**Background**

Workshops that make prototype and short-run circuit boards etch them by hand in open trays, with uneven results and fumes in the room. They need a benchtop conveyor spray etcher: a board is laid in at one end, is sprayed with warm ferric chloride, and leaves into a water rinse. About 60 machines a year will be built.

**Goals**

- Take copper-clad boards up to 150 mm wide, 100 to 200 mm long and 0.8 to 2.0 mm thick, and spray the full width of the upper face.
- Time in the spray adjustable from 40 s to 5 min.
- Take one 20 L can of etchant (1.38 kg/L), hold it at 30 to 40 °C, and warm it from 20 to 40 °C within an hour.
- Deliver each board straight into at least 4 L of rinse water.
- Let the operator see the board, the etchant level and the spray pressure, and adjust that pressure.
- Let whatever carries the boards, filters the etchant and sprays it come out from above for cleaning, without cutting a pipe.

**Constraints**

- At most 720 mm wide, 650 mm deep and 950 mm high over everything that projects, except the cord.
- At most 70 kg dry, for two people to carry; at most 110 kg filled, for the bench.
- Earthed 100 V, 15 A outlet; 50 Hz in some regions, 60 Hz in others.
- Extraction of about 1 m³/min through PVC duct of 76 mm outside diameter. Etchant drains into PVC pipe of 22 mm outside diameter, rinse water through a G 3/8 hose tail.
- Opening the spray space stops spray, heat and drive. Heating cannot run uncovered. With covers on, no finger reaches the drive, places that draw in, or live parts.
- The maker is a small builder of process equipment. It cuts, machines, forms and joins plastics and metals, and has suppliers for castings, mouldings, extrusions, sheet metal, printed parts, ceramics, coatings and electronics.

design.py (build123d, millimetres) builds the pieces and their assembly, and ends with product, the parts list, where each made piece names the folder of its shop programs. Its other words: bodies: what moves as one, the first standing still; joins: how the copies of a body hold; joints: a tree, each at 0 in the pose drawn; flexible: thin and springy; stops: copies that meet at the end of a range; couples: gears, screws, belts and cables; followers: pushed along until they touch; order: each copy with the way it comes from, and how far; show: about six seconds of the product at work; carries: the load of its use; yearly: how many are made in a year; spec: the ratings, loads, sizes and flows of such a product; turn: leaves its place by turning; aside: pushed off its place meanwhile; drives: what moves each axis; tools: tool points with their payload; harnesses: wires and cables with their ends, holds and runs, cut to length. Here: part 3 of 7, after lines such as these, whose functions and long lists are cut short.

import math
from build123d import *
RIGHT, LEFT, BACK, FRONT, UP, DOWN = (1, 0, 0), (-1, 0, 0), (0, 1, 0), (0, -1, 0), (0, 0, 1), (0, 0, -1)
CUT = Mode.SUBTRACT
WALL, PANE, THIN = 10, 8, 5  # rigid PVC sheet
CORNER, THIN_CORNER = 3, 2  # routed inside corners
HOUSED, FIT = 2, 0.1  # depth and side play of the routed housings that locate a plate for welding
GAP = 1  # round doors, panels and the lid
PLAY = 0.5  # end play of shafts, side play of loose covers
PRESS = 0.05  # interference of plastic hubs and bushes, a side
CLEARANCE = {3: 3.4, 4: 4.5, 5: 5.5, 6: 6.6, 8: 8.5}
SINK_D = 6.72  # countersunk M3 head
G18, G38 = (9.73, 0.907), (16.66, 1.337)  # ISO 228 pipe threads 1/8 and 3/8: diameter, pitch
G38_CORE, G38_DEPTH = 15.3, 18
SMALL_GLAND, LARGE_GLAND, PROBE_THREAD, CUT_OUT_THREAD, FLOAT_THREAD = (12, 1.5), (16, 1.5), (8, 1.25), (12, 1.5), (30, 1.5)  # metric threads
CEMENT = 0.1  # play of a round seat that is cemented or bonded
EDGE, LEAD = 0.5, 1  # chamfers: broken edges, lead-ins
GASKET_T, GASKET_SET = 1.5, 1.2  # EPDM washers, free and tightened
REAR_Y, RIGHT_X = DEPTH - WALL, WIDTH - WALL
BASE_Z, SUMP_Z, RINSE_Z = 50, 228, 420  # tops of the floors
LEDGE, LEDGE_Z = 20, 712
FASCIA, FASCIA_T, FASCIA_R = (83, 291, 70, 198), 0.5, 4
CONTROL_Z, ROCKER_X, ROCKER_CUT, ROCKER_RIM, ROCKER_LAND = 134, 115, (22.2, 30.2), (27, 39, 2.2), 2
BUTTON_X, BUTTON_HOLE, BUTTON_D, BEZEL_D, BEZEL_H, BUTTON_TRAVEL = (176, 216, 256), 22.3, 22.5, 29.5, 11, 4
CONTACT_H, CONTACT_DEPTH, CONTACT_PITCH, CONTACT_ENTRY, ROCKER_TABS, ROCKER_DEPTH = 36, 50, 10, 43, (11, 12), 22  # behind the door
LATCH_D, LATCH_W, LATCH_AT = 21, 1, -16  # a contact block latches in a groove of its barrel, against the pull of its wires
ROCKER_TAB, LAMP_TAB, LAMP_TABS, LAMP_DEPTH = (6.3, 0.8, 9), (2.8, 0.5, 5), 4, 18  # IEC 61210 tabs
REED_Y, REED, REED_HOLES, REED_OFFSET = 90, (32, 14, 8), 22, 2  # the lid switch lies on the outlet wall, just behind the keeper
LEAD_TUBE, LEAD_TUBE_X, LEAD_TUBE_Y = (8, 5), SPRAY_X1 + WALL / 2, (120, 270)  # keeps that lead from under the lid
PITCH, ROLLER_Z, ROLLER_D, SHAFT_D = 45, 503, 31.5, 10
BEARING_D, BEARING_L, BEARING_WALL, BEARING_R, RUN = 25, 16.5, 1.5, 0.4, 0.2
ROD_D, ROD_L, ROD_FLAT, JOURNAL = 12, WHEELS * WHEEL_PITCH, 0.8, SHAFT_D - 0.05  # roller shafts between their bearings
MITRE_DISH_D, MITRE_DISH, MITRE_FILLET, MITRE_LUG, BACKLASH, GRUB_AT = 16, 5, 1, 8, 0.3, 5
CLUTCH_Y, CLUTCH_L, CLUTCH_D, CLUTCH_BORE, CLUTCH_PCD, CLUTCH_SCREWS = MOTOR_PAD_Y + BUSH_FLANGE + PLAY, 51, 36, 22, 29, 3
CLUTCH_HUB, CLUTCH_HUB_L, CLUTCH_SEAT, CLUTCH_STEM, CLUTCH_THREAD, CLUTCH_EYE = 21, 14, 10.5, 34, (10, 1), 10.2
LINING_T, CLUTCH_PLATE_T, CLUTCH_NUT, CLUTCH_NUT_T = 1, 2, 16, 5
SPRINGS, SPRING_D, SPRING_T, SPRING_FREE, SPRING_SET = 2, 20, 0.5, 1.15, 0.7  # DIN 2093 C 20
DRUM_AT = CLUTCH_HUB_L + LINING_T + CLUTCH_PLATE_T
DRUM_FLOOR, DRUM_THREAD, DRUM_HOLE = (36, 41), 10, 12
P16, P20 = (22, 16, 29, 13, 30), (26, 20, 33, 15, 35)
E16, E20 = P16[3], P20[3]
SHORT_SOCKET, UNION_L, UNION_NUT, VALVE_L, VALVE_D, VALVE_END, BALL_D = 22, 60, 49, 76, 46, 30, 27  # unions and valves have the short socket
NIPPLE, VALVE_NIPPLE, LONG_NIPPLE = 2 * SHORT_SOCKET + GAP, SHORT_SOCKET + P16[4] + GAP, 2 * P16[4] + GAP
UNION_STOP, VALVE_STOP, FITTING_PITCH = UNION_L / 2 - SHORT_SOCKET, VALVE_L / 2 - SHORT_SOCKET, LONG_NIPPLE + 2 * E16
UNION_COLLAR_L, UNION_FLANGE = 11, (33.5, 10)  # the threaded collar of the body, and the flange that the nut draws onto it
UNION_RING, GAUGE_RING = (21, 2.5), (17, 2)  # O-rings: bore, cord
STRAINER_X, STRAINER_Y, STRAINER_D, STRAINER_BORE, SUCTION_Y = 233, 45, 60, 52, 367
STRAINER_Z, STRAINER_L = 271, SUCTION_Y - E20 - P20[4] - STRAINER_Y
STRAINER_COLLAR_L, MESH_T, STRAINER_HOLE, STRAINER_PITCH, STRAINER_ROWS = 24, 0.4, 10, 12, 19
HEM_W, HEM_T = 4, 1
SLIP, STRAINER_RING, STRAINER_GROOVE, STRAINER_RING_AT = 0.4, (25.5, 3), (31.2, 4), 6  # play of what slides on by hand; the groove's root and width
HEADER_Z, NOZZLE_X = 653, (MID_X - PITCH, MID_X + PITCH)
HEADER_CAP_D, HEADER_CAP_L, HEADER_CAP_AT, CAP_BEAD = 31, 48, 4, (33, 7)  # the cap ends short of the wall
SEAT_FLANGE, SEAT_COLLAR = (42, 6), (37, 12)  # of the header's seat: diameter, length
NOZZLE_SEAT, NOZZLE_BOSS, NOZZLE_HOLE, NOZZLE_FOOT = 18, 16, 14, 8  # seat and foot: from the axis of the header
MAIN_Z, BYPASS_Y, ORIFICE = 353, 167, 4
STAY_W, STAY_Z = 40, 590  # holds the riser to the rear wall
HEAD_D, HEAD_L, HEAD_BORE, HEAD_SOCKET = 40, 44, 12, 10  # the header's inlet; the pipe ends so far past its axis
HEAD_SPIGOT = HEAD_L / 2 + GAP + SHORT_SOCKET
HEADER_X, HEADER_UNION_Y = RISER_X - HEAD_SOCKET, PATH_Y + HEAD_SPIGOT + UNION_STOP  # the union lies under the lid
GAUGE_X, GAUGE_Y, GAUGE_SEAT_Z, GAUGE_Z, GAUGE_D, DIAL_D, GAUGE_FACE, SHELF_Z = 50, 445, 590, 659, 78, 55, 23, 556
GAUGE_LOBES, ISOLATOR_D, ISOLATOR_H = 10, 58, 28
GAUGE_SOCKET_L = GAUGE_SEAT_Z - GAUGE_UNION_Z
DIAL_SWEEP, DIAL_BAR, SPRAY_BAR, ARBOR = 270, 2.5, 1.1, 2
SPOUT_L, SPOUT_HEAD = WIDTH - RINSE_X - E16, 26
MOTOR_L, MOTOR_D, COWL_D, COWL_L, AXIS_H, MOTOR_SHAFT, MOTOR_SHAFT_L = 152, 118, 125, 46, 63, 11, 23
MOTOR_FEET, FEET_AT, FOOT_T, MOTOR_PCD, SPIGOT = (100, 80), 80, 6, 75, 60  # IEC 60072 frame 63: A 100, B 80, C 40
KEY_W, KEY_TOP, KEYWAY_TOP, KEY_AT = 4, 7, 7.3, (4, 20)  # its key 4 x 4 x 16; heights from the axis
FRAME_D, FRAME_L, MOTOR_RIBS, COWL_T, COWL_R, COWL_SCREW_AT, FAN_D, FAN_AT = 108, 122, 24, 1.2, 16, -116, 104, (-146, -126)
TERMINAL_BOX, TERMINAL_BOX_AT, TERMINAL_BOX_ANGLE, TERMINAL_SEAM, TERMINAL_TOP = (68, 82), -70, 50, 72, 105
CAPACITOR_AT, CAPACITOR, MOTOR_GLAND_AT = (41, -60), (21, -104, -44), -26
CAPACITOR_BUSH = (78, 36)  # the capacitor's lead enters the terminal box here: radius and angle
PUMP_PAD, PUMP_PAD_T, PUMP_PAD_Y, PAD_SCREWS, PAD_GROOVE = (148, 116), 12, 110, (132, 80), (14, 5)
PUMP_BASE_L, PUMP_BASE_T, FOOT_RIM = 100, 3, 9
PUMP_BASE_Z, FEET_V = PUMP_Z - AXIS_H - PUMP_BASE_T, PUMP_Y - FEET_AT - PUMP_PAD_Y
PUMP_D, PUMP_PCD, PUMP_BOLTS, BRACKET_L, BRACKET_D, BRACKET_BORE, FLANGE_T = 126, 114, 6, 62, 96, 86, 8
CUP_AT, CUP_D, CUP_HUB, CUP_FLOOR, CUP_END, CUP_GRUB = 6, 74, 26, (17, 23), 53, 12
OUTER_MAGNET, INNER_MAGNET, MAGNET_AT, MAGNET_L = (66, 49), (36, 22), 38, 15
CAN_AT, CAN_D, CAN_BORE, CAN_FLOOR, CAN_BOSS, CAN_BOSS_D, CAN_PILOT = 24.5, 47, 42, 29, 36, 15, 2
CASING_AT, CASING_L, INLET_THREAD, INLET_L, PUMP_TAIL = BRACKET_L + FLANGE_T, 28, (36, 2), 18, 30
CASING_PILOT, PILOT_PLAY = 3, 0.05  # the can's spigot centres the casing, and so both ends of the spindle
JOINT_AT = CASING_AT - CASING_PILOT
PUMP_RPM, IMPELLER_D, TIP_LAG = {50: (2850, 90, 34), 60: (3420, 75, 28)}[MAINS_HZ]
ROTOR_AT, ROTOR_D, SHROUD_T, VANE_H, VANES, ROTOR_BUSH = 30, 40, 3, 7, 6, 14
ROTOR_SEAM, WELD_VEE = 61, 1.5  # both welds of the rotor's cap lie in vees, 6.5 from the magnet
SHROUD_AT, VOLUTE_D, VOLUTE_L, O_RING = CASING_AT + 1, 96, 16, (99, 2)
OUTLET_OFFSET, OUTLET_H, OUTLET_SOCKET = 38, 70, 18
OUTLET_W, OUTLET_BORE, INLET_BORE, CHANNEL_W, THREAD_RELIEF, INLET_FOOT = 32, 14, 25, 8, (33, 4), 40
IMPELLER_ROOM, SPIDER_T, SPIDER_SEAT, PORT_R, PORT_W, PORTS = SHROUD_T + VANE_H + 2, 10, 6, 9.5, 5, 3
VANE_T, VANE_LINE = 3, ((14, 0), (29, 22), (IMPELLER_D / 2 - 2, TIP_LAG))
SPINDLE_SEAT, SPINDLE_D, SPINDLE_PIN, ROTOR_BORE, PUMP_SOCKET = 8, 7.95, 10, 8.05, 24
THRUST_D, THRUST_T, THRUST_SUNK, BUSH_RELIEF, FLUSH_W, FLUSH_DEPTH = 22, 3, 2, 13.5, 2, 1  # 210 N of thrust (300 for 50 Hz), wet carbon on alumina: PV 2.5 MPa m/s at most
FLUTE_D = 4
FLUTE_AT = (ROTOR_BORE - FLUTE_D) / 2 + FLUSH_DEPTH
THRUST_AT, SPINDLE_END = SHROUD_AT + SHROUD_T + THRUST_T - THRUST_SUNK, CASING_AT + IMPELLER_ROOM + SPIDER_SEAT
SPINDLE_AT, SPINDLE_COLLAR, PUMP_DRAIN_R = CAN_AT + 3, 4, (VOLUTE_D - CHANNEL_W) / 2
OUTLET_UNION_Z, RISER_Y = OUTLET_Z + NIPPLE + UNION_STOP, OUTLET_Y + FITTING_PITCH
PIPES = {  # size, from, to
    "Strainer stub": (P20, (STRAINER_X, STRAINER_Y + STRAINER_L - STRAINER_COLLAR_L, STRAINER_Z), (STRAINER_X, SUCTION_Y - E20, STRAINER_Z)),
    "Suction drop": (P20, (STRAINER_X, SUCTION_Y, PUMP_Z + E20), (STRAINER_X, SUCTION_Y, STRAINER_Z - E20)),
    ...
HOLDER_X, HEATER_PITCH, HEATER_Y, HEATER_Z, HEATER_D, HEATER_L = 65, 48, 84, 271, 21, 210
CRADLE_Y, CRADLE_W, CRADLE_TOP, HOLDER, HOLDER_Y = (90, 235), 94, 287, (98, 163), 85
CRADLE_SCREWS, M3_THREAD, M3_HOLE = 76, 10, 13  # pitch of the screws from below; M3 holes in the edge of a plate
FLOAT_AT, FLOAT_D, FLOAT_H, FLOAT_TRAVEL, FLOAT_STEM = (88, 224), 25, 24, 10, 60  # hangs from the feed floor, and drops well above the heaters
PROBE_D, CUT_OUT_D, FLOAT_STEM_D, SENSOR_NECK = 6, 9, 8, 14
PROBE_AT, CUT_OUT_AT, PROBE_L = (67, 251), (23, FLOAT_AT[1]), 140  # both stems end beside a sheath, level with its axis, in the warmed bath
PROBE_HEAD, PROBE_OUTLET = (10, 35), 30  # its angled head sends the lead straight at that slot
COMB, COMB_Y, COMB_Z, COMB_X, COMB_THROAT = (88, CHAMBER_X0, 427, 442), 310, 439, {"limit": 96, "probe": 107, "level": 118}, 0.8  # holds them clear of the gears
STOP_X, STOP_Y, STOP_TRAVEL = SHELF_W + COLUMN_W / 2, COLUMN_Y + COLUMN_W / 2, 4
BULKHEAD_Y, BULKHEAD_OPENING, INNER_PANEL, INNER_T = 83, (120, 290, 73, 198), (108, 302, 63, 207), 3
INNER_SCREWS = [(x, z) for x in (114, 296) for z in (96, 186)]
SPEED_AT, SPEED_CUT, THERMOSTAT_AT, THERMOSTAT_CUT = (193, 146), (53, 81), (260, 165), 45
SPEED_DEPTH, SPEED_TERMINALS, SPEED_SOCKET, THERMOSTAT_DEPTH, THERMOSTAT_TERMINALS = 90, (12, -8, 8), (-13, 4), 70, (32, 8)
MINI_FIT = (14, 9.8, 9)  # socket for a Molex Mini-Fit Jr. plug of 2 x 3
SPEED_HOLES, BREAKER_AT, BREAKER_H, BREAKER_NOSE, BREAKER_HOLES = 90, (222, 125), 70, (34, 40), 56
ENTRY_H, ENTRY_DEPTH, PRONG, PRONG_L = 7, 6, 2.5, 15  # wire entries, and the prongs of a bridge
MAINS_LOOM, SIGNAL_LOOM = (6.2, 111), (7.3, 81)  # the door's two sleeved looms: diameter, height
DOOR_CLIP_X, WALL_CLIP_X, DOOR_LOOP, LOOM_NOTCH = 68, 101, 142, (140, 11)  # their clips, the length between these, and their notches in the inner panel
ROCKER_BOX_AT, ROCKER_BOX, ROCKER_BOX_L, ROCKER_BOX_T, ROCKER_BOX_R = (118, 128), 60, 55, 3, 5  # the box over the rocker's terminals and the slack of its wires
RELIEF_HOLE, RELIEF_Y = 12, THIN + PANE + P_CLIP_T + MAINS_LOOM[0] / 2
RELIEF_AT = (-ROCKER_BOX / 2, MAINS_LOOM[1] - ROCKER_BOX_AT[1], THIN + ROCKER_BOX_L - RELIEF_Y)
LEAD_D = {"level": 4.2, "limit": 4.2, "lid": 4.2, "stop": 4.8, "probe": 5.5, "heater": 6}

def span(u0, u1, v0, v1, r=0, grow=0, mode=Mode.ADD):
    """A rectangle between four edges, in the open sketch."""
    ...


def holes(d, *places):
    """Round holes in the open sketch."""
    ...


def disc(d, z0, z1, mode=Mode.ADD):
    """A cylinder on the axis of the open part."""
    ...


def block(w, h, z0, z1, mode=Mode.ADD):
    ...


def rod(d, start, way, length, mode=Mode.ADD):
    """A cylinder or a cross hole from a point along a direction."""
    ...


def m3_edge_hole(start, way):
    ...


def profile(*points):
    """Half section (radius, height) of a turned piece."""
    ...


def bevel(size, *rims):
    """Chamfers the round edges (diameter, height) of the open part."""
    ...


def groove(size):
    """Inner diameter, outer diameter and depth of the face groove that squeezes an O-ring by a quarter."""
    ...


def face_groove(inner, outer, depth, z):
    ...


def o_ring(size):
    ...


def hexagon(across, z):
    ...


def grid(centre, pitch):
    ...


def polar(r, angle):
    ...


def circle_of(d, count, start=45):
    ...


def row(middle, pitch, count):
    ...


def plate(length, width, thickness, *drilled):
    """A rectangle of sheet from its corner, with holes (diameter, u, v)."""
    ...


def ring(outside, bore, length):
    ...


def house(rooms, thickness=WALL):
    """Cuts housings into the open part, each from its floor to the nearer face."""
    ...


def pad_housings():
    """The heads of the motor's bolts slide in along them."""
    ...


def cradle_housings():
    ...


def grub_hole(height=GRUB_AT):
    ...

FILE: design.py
def make_clutch_plate():
    with BuildPart() as driver:
        with BuildSketch():
            Circle(CLUTCH_D / 2)
            holes(CLUTCH_EYE + GAP, (0, 0))  # floats, so that the two shafts need not line up
            holes(CLEARANCE[3], *circle_of(CLUTCH_PCD, CLUTCH_SCREWS, 60))
        extrude(amount=CLUTCH_PLATE_T)
    return driver.part


def make_clutch_washer():
    with BuildPart() as washer:
        add(ring(CLUTCH_HUB, CLUTCH_EYE, CLUTCH_PLATE_T))
        with Locations((CLUTCH_EYE / 2, 0)):
            block(2 * ROD_FLAT, CLUTCH_EYE, 0, CLUTCH_PLATE_T)
    return washer.part


def make_disc_spring():  # drawn free; the nuts press it down to its set height
    outer, inner = SPRING_D / 2, CLUTCH_EYE / 2
    with BuildPart() as spring:
        revolve(profile((outer, 0), (outer, SPRING_T), (inner, SPRING_FREE), (inner, SPRING_FREE - SPRING_T)), Axis.Z)
    return spring.part


def make_clutch_drum():
    with BuildPart() as drum:
        disc(CLUTCH_D, DRUM_AT, DRUM_FLOOR[1])
        disc(BEARING_D, DRUM_FLOOR[1], CLUTCH_L)
        disc(CLUTCH_BORE, DRUM_AT, DRUM_FLOOR[0], CUT)
        disc(SHAFT_D, DRUM_FLOOR[0], CLUTCH_L, CUT)
        bevel(EDGE, (CLUTCH_D, DRUM_FLOOR[1]), (BEARING_D, CLUTCH_L), (SHAFT_D, CLUTCH_L), (CLUTCH_BORE, DRUM_AT))
        with Locations(*circle_of(CLUTCH_PCD, CLUTCH_SCREWS, 60)):
            disc(3, DRUM_AT, DRUM_AT + DRUM_THREAD, CUT)
            disc(2.5, DRUM_AT, DRUM_AT + DRUM_HOLE, CUT)
        grub_hole(CLUTCH_L - GRUB_AT)
    return drum.part


# ---------------------------------------------------------------- Pump; local z is its axis and local x points up

def terminal_box(height, inset=0):
    """Section of the motor's terminal box, so far from the axis."""
    with BuildSketch(Plane((0, 0, TERMINAL_BOX_AT), x_dir=UP, z_dir=(*polar(1, TERMINAL_BOX_ANGLE), 0)).offset(height)) as outline:
        RectangleRounded(TERMINAL_BOX[0] - 2 * inset, TERMINAL_BOX[1] - 2 * inset, 10)
    return outline.sketch


def cowl_screws():
    return [Plane((u, v, COWL_SCREW_AT), x_dir=UP, z_dir=(u, v, 0)).location for u, v in circle_of(COWL_D, 4)]


def make_pump_motor_case():
    with BuildPart() as case:
        loft([terminal_box(TERMINAL_SEAM + THIN, GAP), terminal_box(TERMINAL_TOP, 7)])  # lid of the terminal box
        fillet(case.faces().sort_by(Axis((0, 0, 0), (*polar(1, TERMINAL_BOX_ANGLE), 0)))[-1].edges(), 6)
        for height in (TERMINAL_SEAM, TERMINAL_SEAM - GAP - THIN):  # its rims, with the gasket between them
            extrude(terminal_box(height), THIN)
        extrude(terminal_box(TERMINAL_SEAM, 2), -TERMINAL_SEAM / 2)
        disc(FRAME_D, -FRAME_L, 0)
        disc(MOTOR_D, -FLANGE_T, 0)
        with PolarLocations(FRAME_D / 2, MOTOR_RIBS):
            block(MOTOR_D - FRAME_D - GAP, 3, COWL_L - MOTOR_L, -FLANGE_T)
        disc(SPIGOT - 0.05, 0, 2.5)  # IEC B14 face
        with Locations(*cowl_screws()):
            disc(7, -WALL, -COWL_T - FIT)
            disc(4, -PANE, 0, CUT)
        with Locations(polar(TERMINAL_SEAM, TERMINAL_BOX_ANGLE)):
            disc(14, TERMINAL_BOX_AT, MOTOR_GLAND_AT)  # gland of the lead
        with Locations(polar(*CAPACITOR_BUSH)):
            disc(9, TERMINAL_BOX_AT, MOTOR_GLAND_AT)
        with BuildSketch(Plane.YZ.offset(-AXIS_H)):  # foot
            with Locations((0, -FEET_AT)):
                RectangleRounded(MOTOR_FEET[0] + 2 * FOOT_RIM, MOTOR_FEET[1] + 2 * FOOT_RIM, 4)
            holes(7, *grid((0, -FEET_AT), MOTOR_FEET))
            span(-FRAME_D / 3, FRAME_D / 3, -MOTOR_L, COWL_L - MOTOR_L + FOOT_T, mode=CUT)
        extrude(amount=FOOT_T)
        with Locations((14 - AXIS_H, 0)):
            block(24, 70, COWL_L - MOTOR_L + FOOT_T, MOTOR_FEET[1] / 2 - FEET_AT)
        with Locations((CAPACITOR_AT[0] - 9, CAPACITOR_AT[1] + 13)):
            block(18, 26, -85, -65)  # clip of the capacitor
        with Locations(CAPACITOR_AT):
            disc(*CAPACITOR, CUT)
        with Locations(*circle_of(MOTOR_PCD, 4)):
            disc(5, -12, 0, CUT)
        disc(MOTOR_SHAFT + 0.05, -FRAME_L, 2.5, CUT)
    return case.part


def make_pump_motor_cowl():
    with BuildPart() as cowl:
        disc(COWL_D, -MOTOR_L, COWL_L - MOTOR_L)
        fillet(cowl.edges().sort_by(Axis.Z)[0], COWL_R)
        offset(amount=-COWL_T, openings=cowl.faces().sort_by(Axis.Z)[-1])
        with BuildSketch(Plane.XY.offset(-MOTOR_L)):  # grille
            for radius, count in ((18, 8), (37, 16)):
                with PolarLocations(radius, count):
                    SlotOverall(15, 7)
        extrude(amount=COWL_T, mode=CUT)
        with Locations(*cowl_screws()):
            disc(CLEARANCE[4], -THIN, GAP, CUT)
    return cowl.part


def make_pump_motor_fan():
    with BuildPart() as fan:
        disc(FAN_D, FAN_AT[1] - 2, FAN_AT[1])
        disc(CUP_HUB, *FAN_AT)
        with PolarLocations(FAN_D / 4, 8):
            block(FAN_D / 2 - WALL, 2, *FAN_AT)
        disc(MOTOR_SHAFT, *FAN_AT, CUT)
    return fan.part


def make_pump_motor_shaft():
    with BuildPart() as axle:
        disc(MOTOR_SHAFT, FAN_AT[0], MOTOR_SHAFT_L)
        with Locations((KEY_TOP - KEY_W / 2, 0)):  # the key comes with the motor
            block(KEY_W, KEY_W, *KEY_AT)
    return axle.part


def make_pump_capacitor():
    with BuildPart() as can:
        with Locations(CAPACITOR_AT):
            disc(*CAPACITOR)
        fillet(can.edges().filter_by(GeomType.CIRCLE), 1.5)
    return can.part


def make_pump_pad():
    with BuildPart() as pad:
        with BuildSketch():
            RectangleRounded(*PUMP_PAD, CORNER)
            holes(6, *grid((0, 0), PAD_SCREWS))
        extrude(amount=PUMP_PAD_T)
        house(pad_housings(), PUMP_PAD_T)
    return pad.part


def make_pump_base():
    """The motor is bolted to it from below, and slides in on it; its outer holes lie clear of the motor."""
    with BuildPart() as base:
        with BuildSketch() as outline:
            Rectangle(PUMP_PAD[0], PUMP_BASE_L)
            with Locations((0, FEET_V)):
                Rectangle(MOTOR_FEET[0] + 2 * FOOT_RIM, MOTOR_FEET[1] + 2 * FOOT_RIM)
            fillet(outline.vertices(), CORNER)
            holes(CLEARANCE[6], *grid((0, 0), PAD_SCREWS), *grid((0, FEET_V), MOTOR_FEET))  # IEC 60072 B3, frame 63
        extrude(amount=PUMP_BASE_T)
    return base.part


def pump_bolt_holes(d, z0, z1):
    with Locations(*circle_of(PUMP_PCD, PUMP_BOLTS)):
        disc(d, z0, z1, CUT)


def make_pump_bracket():
    with BuildPart() as bracket:
        disc(BRACKET_D, 0, BRACKET_L)
        disc(PUMP_D, BRACKET_L - WALL, BRACKET_L)
        disc(BRACKET_BORE, FLANGE_T, BRACKET_L, CUT)
        disc(SPIGOT, 0, FLANGE_T, CUT)  # IEC 60072 B14, frame 63
        bevel(EDGE, (SPIGOT, 0), (BRACKET_D, 0), (BRACKET_BORE, BRACKET_L), (PUMP_D, BRACKET_L), (PUMP_D, BRACKET_L - WALL))
        with Locations(*circle_of(MOTOR_PCD, 4)):
            disc(CLEARANCE[5], 0, FLANGE_T, CUT)
        pump_bolt_holes(5, BRACKET_L - WALL, BRACKET_L)
        rod(6, (0, 0, CUP_GRUB), RIGHT, BRACKET_D, CUT)  # a key reaches the cup's set screw
    return bracket.part


def make_magnet_cup():
    with BuildPart() as cup:
        disc(CUP_HUB, CUP_AT, CUP_FLOOR[0])
        disc(CUP_D, CUP_FLOOR[0], CUP_END)
        disc(OUTER_MAGNET[0] - 4, CUP_FLOOR[1], CUP_END, CUT)
        disc(OUTER_MAGNET[0] + CEMENT, MAGNET_AT, CUP_END, CUT)
        disc(MOTOR_SHAFT, CUP_AT, CUP_END, CUT)
        bevel(EDGE, (MOTOR_SHAFT, CUP_AT), (CUP_HUB, CUP_AT), (CUP_D, CUP_FLOOR[0]), (CUP_D, CUP_END), (OUTER_MAGNET[0] + CEMENT, CUP_END))
        with Locations((KEYWAY_TOP / 2, 0)):  # ISO 773 keyway
            block(KEYWAY_TOP, KEY_W, CUP_AT, CUP_FLOOR[1], CUT)
        grub_hole(CUP_GRUB)
    return cup.part


def magnet(size):
    with BuildPart() as poles:
        add(ring(*size, MAGNET_L))
        chamfer(poles.edges().filter_by(GeomType.CIRCLE), EDGE)
    return poles.part


def make_drive_magnet():
    return magnet(OUTER_MAGNET)


def make_rotor_magnet():
    return magnet(INNER_MAGNET)


def can_blank():
    pilot, spigot = BRACKET_BORE - RUN / 2, VOLUTE_D - PILOT_PLAY
    with BuildPart() as can:
        disc(PUMP_D, BRACKET_L, JOINT_AT)
        disc(spigot, JOINT_AT, CASING_AT)
        disc(pilot, BRACKET_L - CAN_PILOT, BRACKET_L)
        disc(CAN_D, CAN_AT, BRACKET_L)
        disc(CAN_BORE, CAN_BOSS, CASING_AT, CUT)
        disc(SPINDLE_SEAT, SPINDLE_AT, CAN_BOSS, CUT)
        bevel(EDGE, (CAN_D, CAN_AT), (CAN_BORE, CASING_AT), (spigot, CASING_AT), (PUMP_D, BRACKET_L), (PUMP_D, JOINT_AT))
    return can.part


def make_pump_can():  # the closed shell between the magnets
    with BuildPart() as can:
        add(can_blank())
        with Locations((0, 0, CAN_FLOOR)):  # leaves the boss of the spindle
            add(ring(CAN_BORE, CAN_BOSS_D, CAN_BOSS - CAN_FLOOR), mode=CUT)
        face_groove(*groove(O_RING), JOINT_AT)
        pump_bolt_holes(CLEARANCE[5], BRACKET_L, JOINT_AT)
    return can.part


def make_pump_o_ring():
    return o_ring(O_RING)


def make_pump_spindle():
    """Its collar passes the impeller's thrust to the pin, which bottoms in the spider; the pin's epoxy sets with the can in place."""
    pin, collar = SPINDLE_PIN - CEMENT / 2, THRUST_AT + RUN
    with BuildPart() as spindle:
        disc(SPINDLE_D, SPINDLE_AT + PLAY, collar)
        disc(THRUST_D, collar, collar + SPINDLE_COLLAR)
        disc(pin, collar + SPINDLE_COLLAR, SPINDLE_END)
        bevel(LEAD, (SPINDLE_D, SPINDLE_AT + PLAY), (pin, SPINDLE_END))
        bevel(EDGE, (THRUST_D, collar + SPINDLE_COLLAR))
    return spindle.part


def impeller_blank(top):
    seat = INNER_MAGNET[1] + 2 * PRESS  # knurled
    with BuildPart() as blank:
        disc(IMPELLER_D, SHROUD_AT, top)
        disc(ROTOR_D, ROTOR_SEAM, SHROUD_AT)
        disc(INNER_MAGNET[0], MAGNET_AT + MAGNET_L, ROTOR_SEAM)
        disc(seat, ROTOR_AT, SHROUD_AT)
        disc(ROTOR_BUSH, ROTOR_AT, top, CUT)
        disc(CAN_BOSS_D + 2 * GAP, ROTOR_AT, CAN_BOSS + GAP, CUT)
        disc(THRUST_D + GAP, THRUST_AT - THRUST_T, top, CUT)
        bevel(WELD_VEE, (seat, ROTOR_AT), (ROTOR_D, ROTOR_SEAM))
    return blank.part


def vane():
    """Curved backward."""
    with BuildSketch() as outline:
        SlotArc(Edge.make_three_point_arc(*[polar(r, -lag) for r, lag in VANE_LINE]), VANE_T)
    return outline.sketch


def make_impeller():
    deck = SHROUD_AT + SHROUD_T
    with BuildPart() as impeller:
        add(impeller_blank(deck))
        with BuildSketch(Plane.XY.offset(deck)):
            with PolarLocations(0, VANES):
                add(vane())
        extrude(amount=VANE_H, dir=UP)
    return impeller.part


def make_rotor_cap():  # welded over the magnet at its mouth and its bore; the beads are trimmed flush and spark-tested
    with BuildPart() as cap:
        disc(ROTOR_D, ROTOR_AT, ROTOR_SEAM)
        disc(INNER_MAGNET[0] + CEMENT, MAGNET_AT, ROTOR_SEAM, CUT)
        disc(INNER_MAGNET[1] + RUN, ROTOR_AT, MAGNET_AT, CUT)
        bevel(WELD_VEE, (ROTOR_D, ROTOR_SEAM), (INNER_MAGNET[1] + RUN, ROTOR_AT))
        bevel(EDGE, (ROTOR_D, ROTOR_AT))
    return cap.part


def rotor_bush_blank():
    """It is pressed in only clear of the magnet, whose own fit narrows the impeller's bore."""
    seat, end, step = ROTOR_BUSH + 2 * PRESS, CAN_BOSS + PLAY, MAGNET_AT + MAGNET_L + CORNER
    with BuildPart() as bush:
        revolve(profile((0, end), (BUSH_RELIEF / 2, end), (BUSH_RELIEF / 2, step), (seat / 2, step + LEAD), (seat / 2, THRUST_AT), (0, THRUST_AT)), Axis.Z)
        disc(THRUST_D, THRUST_AT - THRUST_T, THRUST_AT)
        disc(ROTOR_BORE, end, THRUST_AT, CUT)
        bevel(EDGE, (BUSH_RELIEF, end), (ROTOR_BORE, end), (ROTOR_BORE, THRUST_AT))
    return bush.part


def make_rotor_bush():  # etchant flows from the can along its bore and across its face to the impeller's eye
    with BuildPart() as bush:
        add(rotor_bush_blank())
        block(2 * THRUST_D, FLUSH_W, THRUST_AT - FLUSH_DEPTH, THRUST_AT, CUT)
        with Locations((FLUTE_AT, 0)):
            disc(FLUTE_D, CAN_BOSS, THRUST_AT, CUT)
    return bush.part


def inlet_ports():
    """Middle lines of the openings between the legs of the spider."""
    return [Edge.make_circle(PORT_R, start_angle=a, end_angle=a + 180 / PORTS) for a in range(30, 360, 360 // PORTS)]


def make_pump_casing():
    outlet, mouth = Vector(OUTLET_H, -OUTLET_OFFSET, CASING_L / 2), CASING_L + INLET_L
    with BuildPart() as casing:
        with BuildSketch(Plane.XY.offset(-CASING_PILOT)):
            Circle(PUMP_D / 2)
            span(0, OUTLET_H, *row(-OUTLET_OFFSET, OUTLET_W, 2), CORNER)
        extrude(amount=CASING_PILOT + CASING_L)
        fillet([e for e in casing.edges().filter_by(Axis.Z) if e.center().X < PUMP_D / 2 - GAP], THIN)
        disc(INLET_FOOT, CASING_L, CASING_L + GAP)
        disc(THREAD_RELIEF[0], CASING_L, mouth)
        disc(INLET_THREAD[0], CASING_L + THREAD_RELIEF[1], mouth)
        disc(INLET_BORE, IMPELLER_ROOM + SPIDER_T, mouth, CUT)
        bevel(1.5 * LEAD, (INLET_THREAD[0], mouth))
        disc(VOLUTE_D, -CASING_PILOT, IMPELLER_ROOM, CUT)  # its mouth takes the can's spigot
        add(ring(VOLUTE_D, VOLUTE_D - 2 * CHANNEL_W, VOLUTE_L), mode=CUT)  # collecting channel
        with BuildSketch():
            for line in inlet_ports():
                SlotArc(line, PORT_W)
        extrude(amount=CASING_L, dir=UP, mode=CUT)
        disc(SPINDLE_PIN, 0, IMPELLER_ROOM + SPIDER_SEAT, CUT)
        rod(OUTLET_BORE, outlet, LEFT, OUTLET_H - LEDGE, CUT)
        rod(P16[0] + CEMENT, outlet, LEFT, OUTLET_SOCKET, CUT)  # socket for JIS K 6741 pipe 16
        rod(6, (-PUMP_DRAIN_R, 0, VOLUTE_L), UP, CASING_L, CUT)  # M6 drain at the lowest point
        pump_bolt_holes(CLEARANCE[5], -CASING_PILOT, CASING_L)
    return casing.part


def make_drain_gasket():
    return ring(10, 6, GASKET_T)


def make_pump_union():
    with BuildPart() as union:
        disc(UNION_NUT, -14, 10)
        disc(P20[2], 10, PUMP_TAIL)
        disc(INLET_THREAD[0], -14, 0, CUT)
        disc(P20[1], 0, PUMP_TAIL, CUT)
        disc(P20[0] + 0.1, PUMP_TAIL - PUMP_SOCKET, PUMP_TAIL, CUT)
    return union.part


# ---------------------------------------------------------------- Pipework

def pipe(name):
    size, start, end = PIPES[name]
    return ring(*size[:2], math.dist(start, end))


def make_strainer_stub():
    with BuildPart() as stub:
        add(pipe("Strainer stub"))
        bevel(1.5 * LEAD, (P20[0], 0))  # leads the strainer's O-ring on
    return stub.part


def make_suction_drop():
    return pipe("Suction drop")


def make_suction_run():
    return pipe("Suction run")


def make_inlet_pipe():
    return pipe("Inlet pipe")


def make_delivery_pipe():
    return pipe("Delivery pipe")


def make_bypass_pipe():
    return pipe("Bypass pipe")


def make_cross_pipe():
    return pipe("Cross pipe")


def make_trim_pipe():
    return pipe("Trim pipe")


def make_wall_pipe():
    return pipe("Wall pipe")


def make_rear_run():
    return pipe("Rear run")


def make_upper_riser():
    return pipe("Upper riser")


def make_riser_stay():
    return plate(STAY_W, REAR_Y - RISER_Y, WALL, (P16[0], STAY_W / 2, 0))


def make_gauge_run():
    return pipe("Gauge run")


def make_gauge_pipe():
    return pipe("Gauge pipe")


def make_gauge_riser():
    return pipe("Gauge riser")


def make_chamber_pipe():
    return pipe("Chamber pipe")


def make_sump_drain_pipe():
    return pipe("Sump drain pipe")


def make_rinse_drop():
    return pipe("Rinse drop")


def make_rinse_run():
    return pipe("Rinse run")


def make_overflow_pipe():
    return pipe("Overflow pipe")


def make_rinse_spout():
    """Its head lies flush in the right wall, and takes the tail of a drain hose."""
    head = SPOUT_HEAD - CEMENT
    with BuildPart() as spout:
        disc(P16[0], -SPOUT_L, 0)
        disc(head, -WALL, 0)
        disc(G38_CORE, -SPOUT_L, 0, CUT)
        disc(G38[0], -G38_DEPTH, 0, CUT)  # G 3/8
        bevel(EDGE, (head, 0), (head, -WALL), (P16[0], -SPOUT_L))
    return spout.part


def make_nipple():
    return ring(*P16[:2], NIPPLE)


def make_valve_nipple():
    return ring(*P16[:2], VALVE_NIPPLE)


def make_long_nipple():
    return ring(*P16[:2], LONG_NIPPLE)


def make_header():
    with BuildPart() as header:
        add(pipe("Header"))
        for x in NOZZLE_X:
            rod(NOZZLE_HOLE, (0, 0, x - HEADER_X), LEFT, P20[0], CUT)
        rod(HEAD_BORE, (0, 0, HEAD_SOCKET), FRONT, P20[0], CUT)  # inlet
    return header.part


def head_blank():
    with BuildPart() as head:
        disc(HEAD_D, -HEAD_L / 2, HEAD_L / 2)
        disc(P16[0], 0, HEAD_SPIGOT)  # as JIS K 6741 pipe 16
        disc(HEAD_BORE, 0, HEAD_SPIGOT, CUT)
        bevel(LEAD, (HEAD_D, -HEAD_L / 2), (HEAD_D, HEAD_L / 2), (P16[0], HEAD_SPIGOT))
    return head.part


def make_header_head():  # shorter than an elbow, so that the header passes between the lid's ledges
    with BuildPart() as head:
        add(head_blank())
        rod(P20[0] + CEMENT, (-HEAD_SOCKET, 0, 0), RIGHT, HEAD_D, CUT)  # socket for JIS K 6741 pipe 20
    return head.part


def make_nozzle_boss():
    """Welded into the header; its z runs down from the header's axis."""
    seat = NOZZLE_SEAT - GASKET_SET
    with BuildPart() as boss:
        disc(NOZZLE_HOLE - CEMENT, NOZZLE_FOOT, P20[0] / 2)
        disc(NOZZLE_BOSS, P20[0] / 2, seat)
        disc(G18[0], NOZZLE_FOOT, seat, CUT)  # G 1/8
        bevel(EDGE, (NOZZLE_HOLE - CEMENT, NOZZLE_FOOT))
    return boss.part


def make_nozzle_gasket():
    return ring(NOZZLE_BOSS - 1, 10, GASKET_T)


def make_header_cap():
    with BuildPart() as cap:
        disc(HEADER_CAP_D, 0, HEADER_CAP_L)
        disc(CAP_BEAD[0], HEADER_CAP_L - CAP_BEAD[1], HEADER_CAP_L)
        disc(P20[0] + CEMENT, WALL - HEADER_CAP_AT, HEADER_CAP_L, CUT)  # socket for JIS K 6741 pipe 20
        bevel(LEAD, (CAP_BEAD[0], HEADER_CAP_L), (HEADER_CAP_D, 0))
        bevel(EDGE, (P20[0] + CEMENT, HEADER_CAP_L), (CAP_BEAD[0], HEADER_CAP_L - CAP_BEAD[1]))
    return cap.part


def make_header_seat():
    """With its union undone, the header draws out of this ring for cleaning."""
    with BuildPart() as seat:
        for d, length in (SEAT_FLANGE, SEAT_COLLAR):
            add(ring(d, HEADER_CAP_D + SLIP, length))
        bevel(LEAD, SEAT_FLANGE, SEAT_COLLAR, (SEAT_FLANGE[0], 0), *[(HEADER_CAP_D + SLIP, z) for z in (0, SEAT_COLLAR[1])])
    return seat.part


def make_orifice():  # the bypass stirs the bath and keeps the pump cool
    with BuildPart() as orifice:
        add(ring(P16[1] - CEMENT, ORIFICE, WALL))
        bevel(EDGE, (P16[1] - CEMENT, WALL), (ORIFICE, WALL))
    return orifice.part


def make_gauge_socket():
    """It takes the place of a union's tail, so that it turns with the gauge until the nut is tightened."""
    (_, recess, depth), flange = groove(GAUGE_RING), UNION_FLANGE[1] - GAUGE_SOCKET_L
    with BuildPart() as socket:
        disc(VALVE_END, flange, 0)
        disc(UNION_FLANGE[0], -GAUGE_SOCKET_L, flange)
        disc(G38_CORE, -GAUGE_SOCKET_L, 0, CUT)
        disc(G38[0], -G38_DEPTH, 0, CUT)  # G 3/8
        disc(recess, -depth, 0, CUT)
        bevel(EDGE, (VALVE_END, 0), (UNION_FLANGE[0], -GAUGE_SOCKET_L))
    return socket.part


def make_gauge_o_ring():
    return o_ring(GAUGE_RING)


def socket_end(size, root, stop, way):
    """It grows from the fitting's body at root; the pipe ends at stop."""
    rod(size[2], Vector(way) * root, way, stop + size[4] - root)
    rod(size[0] + CEMENT, Vector(way) * stop, way, size[4], CUT)


def elbow(size):
    """Sockets toward +z and +x; the origin is where their axes meet."""
    reach = size[2] / 2 + PLAY
    with BuildPart() as fitting:
        with BuildSketch(Plane.XY.offset(reach)):
            Circle(size[2] / 2)
            Circle(size[1] / 2, mode=CUT)
        revolve(axis=Axis((reach, 0, reach), FRONT), revolution_arc=90)
        for way in (UP, RIGHT):
            socket_end(size, reach, size[3], way)
    return fitting.part


def make_small_elbow():
    return elbow(P16)


def make_large_elbow():
    return elbow(P20)


def make_corner_elbow():
    root, ways = P16[2] / 2 + GAP, (UP, RIGHT, BACK)
    with BuildPart() as fitting:
        Box(2 * root, 2 * root, 2 * root)
        fillet([e for e in fitting.edges() if max(e.center()) < GAP], WALL)
        for way in ways:
            socket_end(P16, root, E16, way)
            rod(P16[1], (0, 0, 0), way, E16, CUT)
        Box(*[P16[1] + GAP] * 3, mode=CUT)
    return fitting.part


def make_tee():
    root = P16[2] / 2 + GAP
    with BuildPart() as tee:
        disc(P16[2] + 1, -root, root)
        rod(P16[2], (0, 0, 0), RIGHT, root)
        for way in (UP, DOWN, RIGHT):
            socket_end(P16, root, E16, way)
        disc(P16[1] + 1, -E16, E16, CUT)
        rod(P16[1], (0, 0, 0), RIGHT, E16, CUT)
    return tee.part


def union_half(side, collar_d, collar_l):
    with BuildPart() as half:
        disc(VALVE_END, 0, side * UNION_L / 2)
        disc(collar_d, 0, side * collar_l)
        disc(P16[1], 0, side * UNION_L / 2, CUT)
        disc(P16[0] + 0.1, side * UNION_STOP, side * UNION_L / 2, CUT)  # socket for JIS K 6741 pipe 16
    return half.part


def make_union_body():
    with BuildPart() as body:
        add(union_half(-1, INLET_THREAD[0], UNION_COLLAR_L))
        face_groove(*groove(UNION_RING), 0)
    return body.part


def make_union_o_ring():
    return o_ring(UNION_RING)


def make_union_tail():
    return union_half(1, *UNION_FLANGE)


def make_union_nut():
    with BuildPart() as nut:
        disc(UNION_NUT - 3, -8, 15)
        chamfer(nut.edges().filter_by(GeomType.CIRCLE), 2.5)
        with PolarLocations(UNION_NUT / 2 - 2, 8):
            block(4, 5, -5, 12)  # ribs for the hand
        disc(INLET_THREAD[0], -8, 10, CUT)
        disc(VALVE_END + 0.4, 10, 15, CUT)
    return nut.part


def make_valve_body():
    """The bore runs along x, the stem along z."""
    with BuildPart() as body:
        rod(VALVE_END, (-VALVE_L / 2, 0, 0), RIGHT, VALVE_L)
        rod(VALVE_D, (8 - VALVE_L / 2, 0, 0), RIGHT, VALVE_L - 16)
        disc(22, 0, 34)
        rod(P16[1], (-VALVE_L / 2, 0, 0), RIGHT, VALVE_L, CUT)
        Sphere(BALL_D / 2 + 0.03, mode=CUT)
        disc(10.06, 0, 34, CUT)
        for way in (LEFT, RIGHT):
            rod(P16[0] + 0.1, Vector(way) * VALVE_STOP, way, P16[4], CUT)
    return body.part


def make_valve_ball():
    with BuildPart() as ball:
        with BuildSketch(Plane.XY.offset(34.5)) as handle:
            Polygon((-30, -4), (0, -11), (30, -4), (30, 4), (0, 11), (-30, 4), align=None)
            fillet(handle.vertices(), 3.5)
        extrude(amount=12)
        fillet(ball.edges().group_by(Axis.Z)[-1], 2)
        disc(10, 0, 34.5)
        Sphere(BALL_D / 2)
        rod(P16[1] - 1, (-BALL_D, 0, 0), RIGHT, 2 * BALL_D, CUT)
    return ball.part


def make_nozzle_body():
    """Its z runs down from the axis of the header."""
    with BuildPart() as body:
        revolve(profile((3, 10), (G18[0] / 2, 10), (G18[0] / 2, NOZZLE_SEAT), (13, NOZZLE_SEAT), (14, 19), (14, 27), (11.5, 30), (11.5, 34), (3, 34)), Axis.Z)
        with PolarLocations(13.5, 6):
            block(3, 4, 19, 27)
    return body.part


def make_nozzle_tip():
    with BuildPart() as tip:
        disc(23, 34, 37)
        disc(17, 37, 44)
        disc(2.4, 34, 44, CUT)
        with BuildSketch(Plane.XZ):  # the vee spreads the fan across the board
            Polygon((0, 40), (1.8, 44), (-1.8, 44), align=None)
        extrude(amount=10, both=True, mode=CUT)
    return tip.part


def strainer_holes():
    """Height and outward direction of each hole; the rows are staggered."""
    return [(z, Vector(u, v)) for k, z in enumerate(row(STRAINER_L / 2 - THIN, STRAINER_PITCH, STRAINER_ROWS)) for u, v in circle_of(2, 4, 45 * (k % 2))]

def make_strainer_tube():
    with BuildPart() as tube:
        add(ring(STRAINER_D, STRAINER_BORE, STRAINER_L))
        with Locations(*[Plane((0, 0, z), z_dir=way).location for z, way in strainer_holes()]):
            disc(STRAINER_HOLE, STRAINER_D / 4, STRAINER_D, CUT)
    return tube.part


def make_strainer_mesh():
    length = STRAINER_L - 2 * THIN
    with BuildPart() as mesh:
        add(ring(STRAINER_D + 2 * MESH_T, STRAINER_D, length))
        with Locations((0, 0, 0), (0, 0, length - HEM_W)):
            add(ring(STRAINER_D + 2 * HEM_T, STRAINER_D, HEM_W))
    return mesh.part


def make_strainer_cap():
    with BuildPart() as cap:
        disc(STRAINER_BORE - CEMENT, 0, PANE)
        chamfer(cap.edges().filter_by(GeomType.CIRCLE), EDGE)
    return cap.part


def strainer_collar_blank():
    with BuildPart() as collar:
        add(ring(STRAINER_BORE - CEMENT, P20[0] + SLIP, STRAINER_COLLAR_L))
        chamfer(collar.edges().filter_by(GeomType.CIRCLE), LEAD)
    return collar.part


def make_strainer_collar():  # slides onto the suction stub, where its O-ring seals and holds it
    with BuildPart() as collar:
        add(strainer_collar_blank())
        disc(STRAINER_GROOVE[0], *row(STRAINER_RING_AT, STRAINER_GROOVE[1], 2), CUT)
    return collar.part


def make_strainer_o_ring():
    return o_ring(STRAINER_RING)


# ---------------------------------------------------------------- Gauge; local z looks out of the dial, y is up

def make_gauge_case():
    seat = GAUGE_SEAT_Z - GAUGE_Z
    with BuildPart() as case:
        disc(GAUGE_D, 6, GAUGE_FACE - 3)
        disc(GAUGE_D - 10, GAUGE_FACE - 3, GAUGE_FACE)
        disc(GAUGE_D - 6, -22, 6)
        disc(DIAL_D, GAUGE_FACE - 8, GAUGE_FACE, CUT)
        disc(ARBOR + 0.05, 0, GAUGE_FACE, CUT)
        bevel(2 * LEAD, (GAUGE_D, 6), (GAUGE_D, GAUGE_FACE - 3), (GAUGE_D - 10, GAUGE_FACE), (GAUGE_D - 6, -22))
        with PolarLocations(1.5 * GAUGE_D - 1.5, GAUGE_LOBES, 180 / GAUGE_LOBES):
            disc(2 * GAUGE_D, 6, GAUGE_FACE, CUT)  # the bezel's grip
        rod(26, (0, seat, 0), BACK, 38)
        with BuildSketch(Plane((0, seat, 0), x_dir=RIGHT, z_dir=BACK)):  # diaphragm isolator
            Circle(ISOLATOR_D / 2 - 2)
            with PolarLocations(ISOLATOR_D / 2 - 2, GAUGE_LOBES):
                RectangleRounded(4, 6, 1)
        extrude(amount=ISOLATOR_H)
        rod(G38[0], (0, seat, 0), FRONT, 13)
        rod(8, (0, seat - 13, 0), BACK, 24, CUT)
    return case.part


def make_gauge_dial():
    with BuildPart() as dial:
        disc(DIAL_D, GAUGE_FACE - 8, GAUGE_FACE - 7)
        with BuildSketch(Plane.XY.offset(GAUGE_FACE - 7)):  # 0 to 0.25 MPa over 270 degrees
            with PolarLocations(DIAL_D / 2 - 3.5, 26, -45, DIAL_SWEEP, endpoint=True):
                Rectangle(3, 0.5)
            with PolarLocations(DIAL_D / 2 - 4.5, 6, -45, DIAL_SWEEP, endpoint=True):
                Rectangle(5, 0.9)
        extrude(amount=-0.3, mode=CUT)
        disc(ARBOR + GAP, 0, GAUGE_FACE, CUT)
    return dial.part


def make_gauge_pointer():
    with BuildPart() as pointer:
        with BuildSketch(Plane.XY.offset(GAUGE_FACE - 5.5)):
            Polygon((-10, -2.5), (-3, -0.9), (21, -0.3), (21, 0.3), (-3, 0.9), (-10, 2.5), align=None, rotation=225)
        extrude(amount=0.6)
        disc(4.5, GAUGE_FACE - 6.8, GAUGE_FACE - 4.5)
        disc(ARBOR, RUN, GAUGE_FACE - 5)
    return pointer.part


def make_gauge_window():
    with BuildPart() as window:
        disc(DIAL_D, GAUGE_FACE - 3, GAUGE_FACE - 1)
    return window.part


def make_gauge_marker():
    rim = GAUGE_D / 2
    with BuildPart() as marker:
        with BuildSketch(Plane.XY.offset(GAUGE_FACE)):
            Polygon((rim - 17, 0), (rim - 11, -2.5), (rim + 2, -2.5), (rim + 2, 2.5), (rim - 11, 2.5), align=None)
        extrude(amount=2)
        with Locations((rim + 1, 0)):
            block(2, 5, GAUGE_FACE - 12, GAUGE_FACE)
    return marker.part


# ---------------------------------------------------------------- Heaters and sensors

def cradle_screws():
    return [(u, y + PANE / 2 - HOLDER_Y) for y in CRADLE_Y for u in row(HOLDER[0] / 2, CRADLE_SCREWS, 2)]


def make_holder_foot():
    with BuildPart() as foot:
        add(plate(*HOLDER, WALL))
        house(cradle_housings())
        with Locations(*[Plane(place, z_dir=DOWN).location for place in cradle_screws()]):
            CounterSinkHole(CLEARANCE[3] / 2, SINK_D / 2, counter_sink_angle=90)
    return foot.part


def make_heater_cradle():
    """Of PP, since a sheath runs at 80 deg C in the still bath."""
    top = CRADLE_TOP - SUMP_Z - WALL + HOUSED
    with BuildPart() as cradle:
        with BuildSketch():
            span(-CRADLE_W / 2, CRADLE_W / 2, 0, top)
            with Locations(*[(u, top) for u in row(0, HEATER_PITCH, 2)]):
                SlotCenterToCenter(2 * (CRADLE_TOP - HEATER_Z) - RUN, HEATER_D + RUN, rotation=90, mode=CUT)
        extrude(amount=PANE)
        for u in row(0, CRADLE_SCREWS, 2):
            m3_edge_hole((u, 0, PANE / 2), BACK)
    return cradle.part


def make_heater():
    with BuildPart() as heater:
        disc(HEATER_D, 0, HEATER_L)
        fillet(heater.edges().sort_by(Axis.Z)[0], 2)
        disc(HEATER_D + 5, HEATER_L - 35, HEATER_L)  # potted cap
    return heater.part


def sensor(stem, length, size, across):
    """It screws into the feed floor from above; z = 0 is the floor's underside."""
    with BuildPart() as body:
        disc(stem, -length, 0)
        fillet(body.edges().sort_by(Axis.Z)[0], 2)
        disc(size[0], 0, PANE)
        extrude(hexagon(across, PANE), SENSOR_NECK - PANE)
    return body.part


def make_level_switch():
    with BuildPart() as switch:
        add(sensor(FLOAT_STEM_D, FLOAT_STEM + THIN, FLOAT_THREAD, 34))  # the float passes through the tapped hole
        for z in (-FLOAT_STEM - GAP, FLOAT_H + FLOAT_TRAVEL - FLOAT_STEM):  # the clips that stop the float
            disc(2 * FLOAT_STEM_D, z, z + GAP)
    return switch.part


def make_level_float():
    with BuildPart() as buoy:
        add(ring(FLOAT_D, FLOAT_STEM_D + PLAY, FLOAT_H))
        fillet(buoy.edges().filter_by(GeomType.CIRCLE).sort_by(SortBy.RADIUS)[-2:], 1.5)
    return buoy.part


def make_temperature_probe():
    with BuildPart() as probe:
        add(sensor(PROBE_D, PROBE_L, PROBE_THREAD, 13))
        disc(PROBE_HEAD[0], SENSOR_NECK, PROBE_HEAD[1])
    return probe.part


def make_bath_cut_out():
    return sensor(CUT_OUT_D, PROBE_L, CUT_OUT_THREAD, 17)


def make_reed_case():
    with BuildPart() as case:
        with BuildSketch():
            RectangleRounded(*REED[:2], 2)
            holes(CLEARANCE[3], *[(u, REED_OFFSET) for u in row(0, REED_HOLES, 2)])
        extrude(amount=REED[2])
    return case.part


def make_lead_comb():  # the sensors' leads snap into it
    with BuildPart() as comb:
        with BuildSketch():
            span(*COMB)
            for name, x in COMB_X.items():
                holes(LEAD_D[name], (x, COMB_Z))
                span(*row(x, COMB_THROAT * LEAD_D[name], 2), COMB_Z, COMB[3], mode=CUT)
        extrude(amount=THIN)
    return comb.part


def make_lead_tube():
    return ring(*LEAD_TUBE, LEAD_TUBE_Y[1] - LEAD_TUBE_Y[0])


# ---------------------------------------------------------------- Controls; z = 0 is the front of their panel

def make_button_barrel():
    with BuildPart() as barrel:
        disc(BEZEL_D, 0, BEZEL_H)
        chamfer(barrel.edges().sort_by(Axis.Z)[-1], 1.5)
        face_groove(BEZEL_D - 2 * GAP, BEZEL_D + GAP, GAP, BEZEL_H / 2)
        disc(22, -18, 0)
        face_groove(LATCH_D, 22, LATCH_W, LATCH_AT)
        disc(BUTTON_D + 0.2, 1, BEZEL_H, CUT)
    return barrel.part


def make_button():
    with BuildPart() as button:
        disc(BUTTON_D, 1 + BUTTON_TRAVEL, BEZEL_H + 0.5)
        fillet(button.edges().sort_by(Axis.Z)[-1], 0.8)
    return button.part


def make_button_nut():
    return ring(28, 22, 5)


def make_contact_block():
    with BuildPart() as contacts:
        block(30, 38, -24, -14)
        block(20, CONTACT_H, -CONTACT_DEPTH, -24)
        disc(22, -18, -14, CUT)
        add(ring(22, LATCH_D, LATCH_W).moved(Pos(0, 0, LATCH_AT - LATCH_W)))
        with GridLocations(CONTACT_PITCH, 26, 2, 2):
            disc(6, -CONTACT_DEPTH, 3 - CONTACT_DEPTH, CUT)  # terminal screws
        with GridLocations(CONTACT_PITCH, CONTACT_H, 2, 2):
            block(4, 2 * ENTRY_DEPTH, -CONTACT_ENTRY - 2, 2 - CONTACT_ENTRY, CUT)  # wire entries
    return contacts.part


def make_stop_barrel():
    with BuildPart() as barrel:
        disc(BEZEL_D, 0, 18)
        fillet(barrel.edges().sort_by(Axis.Z)[-1], 1.2)
        disc(22, -18, 0)
        face_groove(LATCH_D, 22, LATCH_W, LATCH_AT)
        disc(25.2, 12 - STOP_TRAVEL, 18, CUT)
    return barrel.part


def make_stop_head():
    with BuildPart() as head:
        disc(38, 28, 35)
        fillet(head.edges().sort_by(Axis.Z)[-1], 4.5)
        disc(25, 12, 28)
    return head.part


def make_rocker_housing():
    with BuildPart() as housing:
        block(*ROCKER_RIM[:2], 0, ROCKER_RIM[2])
        chamfer(housing.edges().group_by(Axis.Z)[-1], 0.8)
        with BuildSketch():
            RectangleRounded(ROCKER_CUT[0] - 0.2, ROCKER_CUT[1] - 0.2, 1)
        extrude(amount=-ROCKER_DEPTH)
        with BuildSketch(Plane.YZ):  # snaps
            end, land = ROCKER_CUT[1] / 2, -ROCKER_LAND - FASCIA_T
            Polygon((end - 0.2, land), (end - 0.2, land - 8), (end + 0.5, land), align=None)
            mirror(about=Plane.YZ)
        extrude(amount=5, both=True)
        block(19.4, 27, -7, ROCKER_RIM[2], CUT)
        rod(2.1, (-10.5, 0, 1), RIGHT, 21, CUT)
        with GridLocations(*ROCKER_TABS, 2, 2):
            block(*ROCKER_TAB[:2], -ROCKER_DEPTH - ROCKER_TAB[2], -ROCKER_DEPTH)
    return housing.part


def make_rocker():
    with BuildPart() as rocker:
        with BuildSketch(Plane.YZ):
            Polygon((-12, -2), (12, -1), (11, 8), (0, 4.5), (-12, 3.5), align=None)
        extrude(amount=9.5, both=True)
        rod(2, (-10.4, 0, 1), RIGHT, 20.8)
    return rocker.part


def make_rocker_box():  # cemented to the door; the rocker comes out to the front with its wires
    with BuildPart() as box:
        with BuildSketch():
            RectangleRounded(ROCKER_BOX, ROCKER_BOX, ROCKER_BOX_R)
            offset(amount=-ROCKER_BOX_T, mode=CUT)
        extrude(amount=ROCKER_BOX_L)
        rod(RELIEF_HOLE, RELIEF_AT, RIGHT, ROCKER_BOX_T, CUT)
    return box.part


def make_rocker_box_lid():
    with BuildPart() as lid:
        with BuildSketch():
            RectangleRounded(ROCKER_BOX, ROCKER_BOX, ROCKER_BOX_R)
        extrude(amount=ROCKER_BOX_T)
    return lid.part


def make_cord_relief():
    with BuildPart() as bush:
        disc(RELIEF_HOLE + 2, -4, 0)
        disc(RELIEF_HOLE, 0, ROCKER_BOX_T)
        with Locations((0, 0, ROCKER_BOX_T + GAP)):  # barb
            Cone(RELIEF_HOLE / 2 + EDGE, RELIEF_HOLE / 2 - EDGE, 2 * GAP)
        disc(MAINS_LOOM[0], -4, WALL, CUT)
    return bush.part


def make_lamp_bezel():
    with BuildPart() as bezel:
        disc(11, 0, 3)
        chamfer(bezel.edges().sort_by(Axis.Z)[-1], 1)
        disc(8, -LAMP_DEPTH, 0)
        disc(7, 1, 3, CUT)
        with GridLocations(LAMP_TABS, 0, 2, 1):
            block(LAMP_TAB[1], LAMP_TAB[0], -LAMP_DEPTH - LAMP_TAB[2], -LAMP_DEPTH)
    return bezel.part


def make_lamp_lens():
    with BuildPart() as lens:
        disc(6.95, 1, 6.5)
        fillet(lens.edges().sort_by(Axis.Z)[-1], 2.8)
    return lens.part


def make_lamp_nut():
    with BuildPart() as nut:
        extrude(hexagon(11, 0), 2)
        disc(8, 0, 2, CUT)
    return nut.part


def make_inner_panel():  # keeps fingers from the wiring while speed and temperature are set
    with BuildPart() as panel:
        with BuildSketch():
            span(*INNER_PANEL, PANE)
            for _, z in (MAINS_LOOM, SIGNAL_LOOM):  # it comes off with the door's looms in place
                span(0, LOOM_NOTCH[0], *row(z, LOOM_NOTCH[1], 2), THIN, mode=CUT)
            holes(CLEARANCE[4], *INNER_SCREWS)
            holes(CLEARANCE[3], *[(SPEED_AT[0], z) for z in row(SPEED_AT[1], SPEED_HOLES, 2)])
            with Locations(SPEED_AT):
                RectangleRounded(*SPEED_CUT, 2, mode=CUT)
            with Locations(THERMOSTAT_AT):
                RectangleRounded(THERMOSTAT_CUT, THERMOSTAT_CUT, 2, mode=CUT)  # IEC 61554, 48 x 48
        extrude(amount=INNER_T)
    return panel.part


def make_speed_controller():
    with BuildPart() as controller:
        with BuildSketch():
            RectangleRounded(60, 100, 3)
            holes(CLEARANCE[3], *[(0, v) for v in row(0, SPEED_HOLES, 2)])
        extrude(amount=5)
        with BuildSketch():
            RectangleRounded(SPEED_CUT[0] - 1, SPEED_CUT[1] - 1, 2)
        extrude(amount=-SPEED_DEPTH)
        with Locations(*[(u, SPEED_TERMINALS[1]) for u in row(*SPEED_TERMINALS[::2], 3)]):
            block(THIN, ENTRY_H, -SPEED_DEPTH, ENTRY_DEPTH - SPEED_DEPTH, CUT)  # earth, neutral and live
        with Locations(SPEED_SOCKET):
            block(*MINI_FIT[:2], -SPEED_DEPTH, MINI_FIT[2] - SPEED_DEPTH, CUT)
        disc(6.05, -5, 5, CUT)
        with BuildSketch(Plane.XY.offset(5)):
            with PolarLocations(19, 11, -60, 300, endpoint=True):
                Rectangle(4, 0.6)
        extrude(amount=-0.3, mode=CUT)
    return controller.part


def make_speed_knob():
    with BuildPart() as knob:
        disc(26, 5.2, 17)
        chamfer(knob.edges().sort_by(Axis.Z)[-1], 1.5)
        disc(6, -5, 5.2)
        with Locations((0, 7)):
            block(1, 8, 16.5, 17, CUT)
    return knob.part
